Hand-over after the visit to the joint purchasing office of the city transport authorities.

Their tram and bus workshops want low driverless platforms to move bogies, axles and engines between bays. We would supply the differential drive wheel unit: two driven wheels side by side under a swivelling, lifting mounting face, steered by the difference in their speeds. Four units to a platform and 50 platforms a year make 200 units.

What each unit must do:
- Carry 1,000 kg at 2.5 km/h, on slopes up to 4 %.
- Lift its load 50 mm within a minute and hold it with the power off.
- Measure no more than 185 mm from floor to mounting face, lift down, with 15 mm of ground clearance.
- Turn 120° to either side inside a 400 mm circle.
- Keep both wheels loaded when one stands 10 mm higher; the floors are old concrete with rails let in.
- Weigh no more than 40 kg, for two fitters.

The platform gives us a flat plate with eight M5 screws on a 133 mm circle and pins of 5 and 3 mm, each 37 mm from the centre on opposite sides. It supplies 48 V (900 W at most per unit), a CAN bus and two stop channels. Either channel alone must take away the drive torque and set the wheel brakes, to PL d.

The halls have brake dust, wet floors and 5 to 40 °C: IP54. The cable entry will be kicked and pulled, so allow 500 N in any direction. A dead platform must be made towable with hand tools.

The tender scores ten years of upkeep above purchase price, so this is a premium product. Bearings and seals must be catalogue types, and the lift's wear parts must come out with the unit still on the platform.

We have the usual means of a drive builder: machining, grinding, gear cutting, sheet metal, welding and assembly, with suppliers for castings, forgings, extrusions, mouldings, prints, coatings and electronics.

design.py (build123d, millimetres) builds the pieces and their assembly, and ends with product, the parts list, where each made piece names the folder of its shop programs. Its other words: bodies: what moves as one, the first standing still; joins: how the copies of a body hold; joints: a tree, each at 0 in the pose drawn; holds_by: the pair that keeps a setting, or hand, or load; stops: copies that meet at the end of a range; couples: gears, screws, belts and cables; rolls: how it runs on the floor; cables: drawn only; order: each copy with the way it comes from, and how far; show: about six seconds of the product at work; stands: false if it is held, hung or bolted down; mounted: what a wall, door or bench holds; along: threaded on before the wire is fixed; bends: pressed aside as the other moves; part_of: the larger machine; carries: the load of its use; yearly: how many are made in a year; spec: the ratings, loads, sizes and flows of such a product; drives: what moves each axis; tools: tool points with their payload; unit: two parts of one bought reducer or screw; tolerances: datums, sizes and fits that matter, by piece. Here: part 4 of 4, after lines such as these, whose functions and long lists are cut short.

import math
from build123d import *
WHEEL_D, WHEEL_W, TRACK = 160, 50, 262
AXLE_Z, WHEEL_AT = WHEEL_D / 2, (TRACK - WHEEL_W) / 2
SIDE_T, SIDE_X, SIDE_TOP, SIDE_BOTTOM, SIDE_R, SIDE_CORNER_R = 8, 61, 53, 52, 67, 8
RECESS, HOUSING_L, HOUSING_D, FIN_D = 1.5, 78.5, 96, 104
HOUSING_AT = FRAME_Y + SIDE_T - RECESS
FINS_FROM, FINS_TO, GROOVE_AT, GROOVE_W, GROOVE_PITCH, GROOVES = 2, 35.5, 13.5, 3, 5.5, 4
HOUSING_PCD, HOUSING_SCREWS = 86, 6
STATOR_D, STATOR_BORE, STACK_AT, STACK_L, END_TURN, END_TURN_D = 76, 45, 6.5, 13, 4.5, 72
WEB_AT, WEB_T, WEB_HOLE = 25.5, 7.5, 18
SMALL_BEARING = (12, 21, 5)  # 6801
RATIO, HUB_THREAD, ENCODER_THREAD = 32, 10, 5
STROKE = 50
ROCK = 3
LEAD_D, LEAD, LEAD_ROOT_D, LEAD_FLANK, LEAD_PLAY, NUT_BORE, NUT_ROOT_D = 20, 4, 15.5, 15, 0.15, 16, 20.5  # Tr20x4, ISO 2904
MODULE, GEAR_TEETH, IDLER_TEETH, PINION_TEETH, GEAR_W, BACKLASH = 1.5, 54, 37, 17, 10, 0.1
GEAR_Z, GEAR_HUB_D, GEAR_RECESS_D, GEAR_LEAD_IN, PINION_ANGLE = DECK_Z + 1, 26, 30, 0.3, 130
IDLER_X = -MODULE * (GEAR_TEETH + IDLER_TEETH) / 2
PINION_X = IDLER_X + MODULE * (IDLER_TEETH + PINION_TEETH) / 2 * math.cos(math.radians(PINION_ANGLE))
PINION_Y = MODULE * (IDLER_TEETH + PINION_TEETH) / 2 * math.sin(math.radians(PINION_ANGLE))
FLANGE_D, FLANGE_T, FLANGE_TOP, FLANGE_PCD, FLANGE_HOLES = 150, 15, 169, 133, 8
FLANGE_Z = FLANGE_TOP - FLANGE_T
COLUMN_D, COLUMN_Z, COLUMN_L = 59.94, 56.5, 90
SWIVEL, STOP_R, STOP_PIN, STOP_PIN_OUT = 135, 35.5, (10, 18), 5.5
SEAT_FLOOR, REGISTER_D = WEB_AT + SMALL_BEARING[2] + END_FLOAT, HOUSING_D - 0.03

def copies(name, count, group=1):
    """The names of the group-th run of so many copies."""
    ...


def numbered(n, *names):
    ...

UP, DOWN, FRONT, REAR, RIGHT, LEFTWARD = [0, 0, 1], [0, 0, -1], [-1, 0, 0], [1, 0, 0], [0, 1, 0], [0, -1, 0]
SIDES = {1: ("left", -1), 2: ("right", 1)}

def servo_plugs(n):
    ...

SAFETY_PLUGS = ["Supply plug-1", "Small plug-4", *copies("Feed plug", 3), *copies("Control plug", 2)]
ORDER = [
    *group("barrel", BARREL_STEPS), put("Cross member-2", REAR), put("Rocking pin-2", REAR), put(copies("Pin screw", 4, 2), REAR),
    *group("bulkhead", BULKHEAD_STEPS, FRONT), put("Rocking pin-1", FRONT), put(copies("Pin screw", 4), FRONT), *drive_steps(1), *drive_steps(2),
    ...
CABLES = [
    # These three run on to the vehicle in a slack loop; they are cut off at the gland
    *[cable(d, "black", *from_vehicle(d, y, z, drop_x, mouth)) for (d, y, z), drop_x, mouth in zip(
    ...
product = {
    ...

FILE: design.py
    # Machine screws are set with medium threadlocker, and the frame's plates, spacer, top cover and belly plate are bedded in sealant; neither is drawn
    "joins": [
        *[[f"{a}-{n}", f"{b}-{n}", how] for n in SIDES for a, b, how in (
            ("Tread", "Wheel core", "overmould"), ("Stator", "Motor housing", "glue"), ("Rotor", "Rotor shaft", "glue"), ("Encoder magnet", "Rotor shaft", "glue"),
            ("Hub dowel", "Face disc", "press"), ("Lead sleeve", "Side plate", "press"))],
        *[[f"{a}-{k}", f"{b}-{n}", "press"] for n in SIDES for k in (n, n + 2) for a, b in (("Rotor bearing inner", "Rotor shaft"), ("Wheel bearing outer", "Wheel core"))],
        *[[f"Frame dowel-{k}", f"Cross member-{n}", "press"] for k, n in ((1, 1), (2, 2), (3, 2), (4, 1))],
        *[[pressed, seat, "press"] for seat, some in {
            "Barrel-1": ["Guide bush-1", *copies("Rocking bush", 2)], "Lift screw-1": ["Screw bearing inner-1"],
            "Idler gear-1": ["Idler bush-1"], "Column-1": ["Lip seal-1", "Cable bush-1", *copies("Swivel bearing cup", 2)],
            "Neck-1": ["Stop pin-1"], "Top cover-1": copies("Clinch nut", 2),
            "Front plate-1": copies("Clinch nut", 2, 2) + copies("Safety standoff", 4), "Rear lid-1": copies("Clinch nut", 2, 3),
            "Rear plate-1": copies("Clinch nut", 2, 4) + copies("Servo standoff", 12)}.items() for pressed in some],
        ["Band clamp-1", "Boot-1", "clamp"], ["Boot-1", "Barrel-1", "press"], ["Circlip-1", "Lift screw-1", "snap"], ["Circlip-2", "Gearmotor shaft-1", "snap"],
        # TIG seams, ground before powder coating; they also fill the bend reliefs, which are drawn open
        ["Front lid-1", "Front cover-1", "weld"], ["Front floor-1", "Front cover-1", "weld"], ["Rear lid-1", "Rear box-1", "weld"], ["Rear floor-1", "Rear box-1", "weld"],
        ["Front gasket-1", "Front plate-1", "glue"], ["Rear gasket-1", "Rear plate-1", "glue"],
        ["Slot seal-1", "Front plate-1", "glue"], ["Outlet mat-1", "Rear floor-1", "glue"], *[[strip, "Front plate-1", "glue"] for strip in copies("Edge strip", 2)],
        # Only the header is soldered; its plug pulls out but is drawn in one piece with it
        *[[plug, f"Servo board-{n}", "solder"] for n in (1, 2, 3) for plug in servo_plugs(n)], *[[plug, "Safety board-1", "solder"] for plug in SAFETY_PLUGS]],
    "joints": [
        *[{"name": f"{side} {part}", "type": "hinge", "on": "frame", "moves": f"{side} {part}", "at": [0, sign * y, AXLE_Z], "axis": [0, -1, 0]}
          for part, y in (("wheel", TRACK / 2), ("rotor", HOUSING_AT)) for side, sign in SIDES.values()],
        # The drives run at any height of the lift: even fully lowered, a rocked tyre stays 2 mm under the mounting face.
        {"name": "rocking", "type": "hinge", "on": "frame", "moves": "cradle", "at": [0, 0, AXLE_Z], "axis": REAR, "range": [-ROCK, ROCK], "holds_by": "load"},
        {"name": "lift", "type": "slide", "on": "cradle", "moves": "column", "at": [0, 0, COLUMN_Z], "axis": UP, "range": [0, STROKE]},
        {"name": "swivel", "type": "hinge", "on": "column", "moves": "flange", "at": [0, 0, FLANGE_Z], "axis": UP, "range": [-SWIVEL, SWIVEL]},
        *[{"name": name, "type": "hinge", "on": "cradle", "moves": name, "at": [x, y, GEAR_Z], "axis": UP}
          for name, x, y in (("lift screw", 0, 0), ("idler", IDLER_X, 0), ("pinion", PINION_X, PINION_Y))]],
    "stops": [*[{"joint": "rocking", "at": end, "between": ["Lift base-1", "Cross member-2"]} for end in (-ROCK, ROCK)],
              *[{"joint": "lift", "at": end, "between": ["Lift nut-1", stop]} for end, stop in ((0, "Lift screw-1"), (STROKE, "Barrel-1"))],
              *[{"joint": "swivel", "at": end, "between": ["Stop pin-1", "Column-1"]} for end in (-SWIVEL, SWIVEL)]],
    "couples": [
        *[{"follows": f"{side} rotor", "drive": f"{side} wheel", "ratio": RATIO, "between": numbered(n, "Reducer input", "Reducer output"), "unit": True}
          for n, (side, _) in SIDES.items()],
        {"follows": "lift screw", "drive": "lift", "ratio": -360 / LEAD, "between": ["Lift screw-1", "Lift nut-1"]},
        {"follows": "idler", "drive": "lift screw", "ratio": -GEAR_TEETH / IDLER_TEETH, "between": ["Idler gear-1", "Screw gear-1"]},
        {"follows": "pinion", "drive": "idler", "ratio": -IDLER_TEETH / PINION_TEETH, "between": ["Pinion-1", "Idler gear-1"]}],
    "bends": [["Boot-1", "Top cover-1"]],
    # Wheels: 1.2 N m x 32 x 0.97 = 37 N m; 2,650 motor rpm give 83 wheel rpm and 2.5 km/h. The swivel has no motor: the wheels steer.
    # Lift: 10 N m x 54 / 17 x 0.95 = 30 N m on a Tr20x4, which needs a brake to hold safely, = 13 kN at a starting friction of 0.17, at 19 rpm.
    # Its board limits the motor to 12 N m, which gives 16 kN and starts the tonne up to a friction of 0.3.
    "drives": [*[{"joint": f"{side} wheel", "by": numbered(n, "Stator", "Rotor"), "rated": 37, "peak": 61, "speed": 498, "brake": True} for n, (side, _) in SIDES.items()],
               {"joint": "lift", "by": ["Lift gearmotor-1", "Gearmotor shaft-1"], "rated": 13000, "peak": 16000, "speed": 1.26}],
    "tools": [{"on": "Top flange-1", "at": [0, 0, FLANGE_TOP], "payload_kg": 1000}],
    "rolls": {"along": FRONT, "wheels": [["left wheel", "Tread-1"], ["right wheel", "Tread-2"]]},
    # Each rotor bearing's seat is placed from the register that is cut in the same set-up.
    "tolerances": {
        "Side plate": {"datums": [[0, -STATOR_D / 2, SIDE_T - RECESS], [HOUSING_D / 2, 0, SIDE_T - RECESS / 2]],
                       "features": [{"at": [HOUSING_D / 2, 0, SIDE_T - RECESS / 2], "size": "H8"}, {"at": [SMALL_BEARING[1] / 2, 0, SIDE_T / 2], "size": "H7", "position": 0.02}]},
        "Motor housing": {"datums": [[0, HOUSING_PCD / 2, 0], [REGISTER_D / 2, 0, FINS_FROM / 2]],
                          "features": [{"at": [REGISTER_D / 2, 0, FINS_FROM / 2], "size": "h7"}, {"at": [SMALL_BEARING[1] / 2, 0, WEB_AT + 2], "size": "H7", "position": 0.025}]}},
    "cables": CABLES,
    "order": ORDER,
    "show": [{"move": {"lift": STROKE}, "seconds": 1.5}, {"move": {"roll": 300, "rocking": ROCK}, "seconds": 1.3}, {"move": {"swivel": SWIVEL, "rocking": -ROCK}, "seconds": 1.2},
             {"move": {"roll": 0, "swivel": 0, "rocking": 0}, "seconds": 1.3}, {"move": {"lift": 0}, "seconds": 1.2}],
    "carries": [{"on": ["Top flange-1"], "newtons": 9810}],
    "stands": False, "mounted": ["Top flange-1"], "part_of": "automated guided vehicle",
    "spec": {"grams": 32700, "size": [320, 325, FLANGE_TOP], "volts": 48, "watts": 900, "ip": 54, "loads": [{"joint": "swivel", "newton_metres": 121}],
             "mates": [["Top flange-1", f"PCD {FLANGE_PCD}"]]},
}
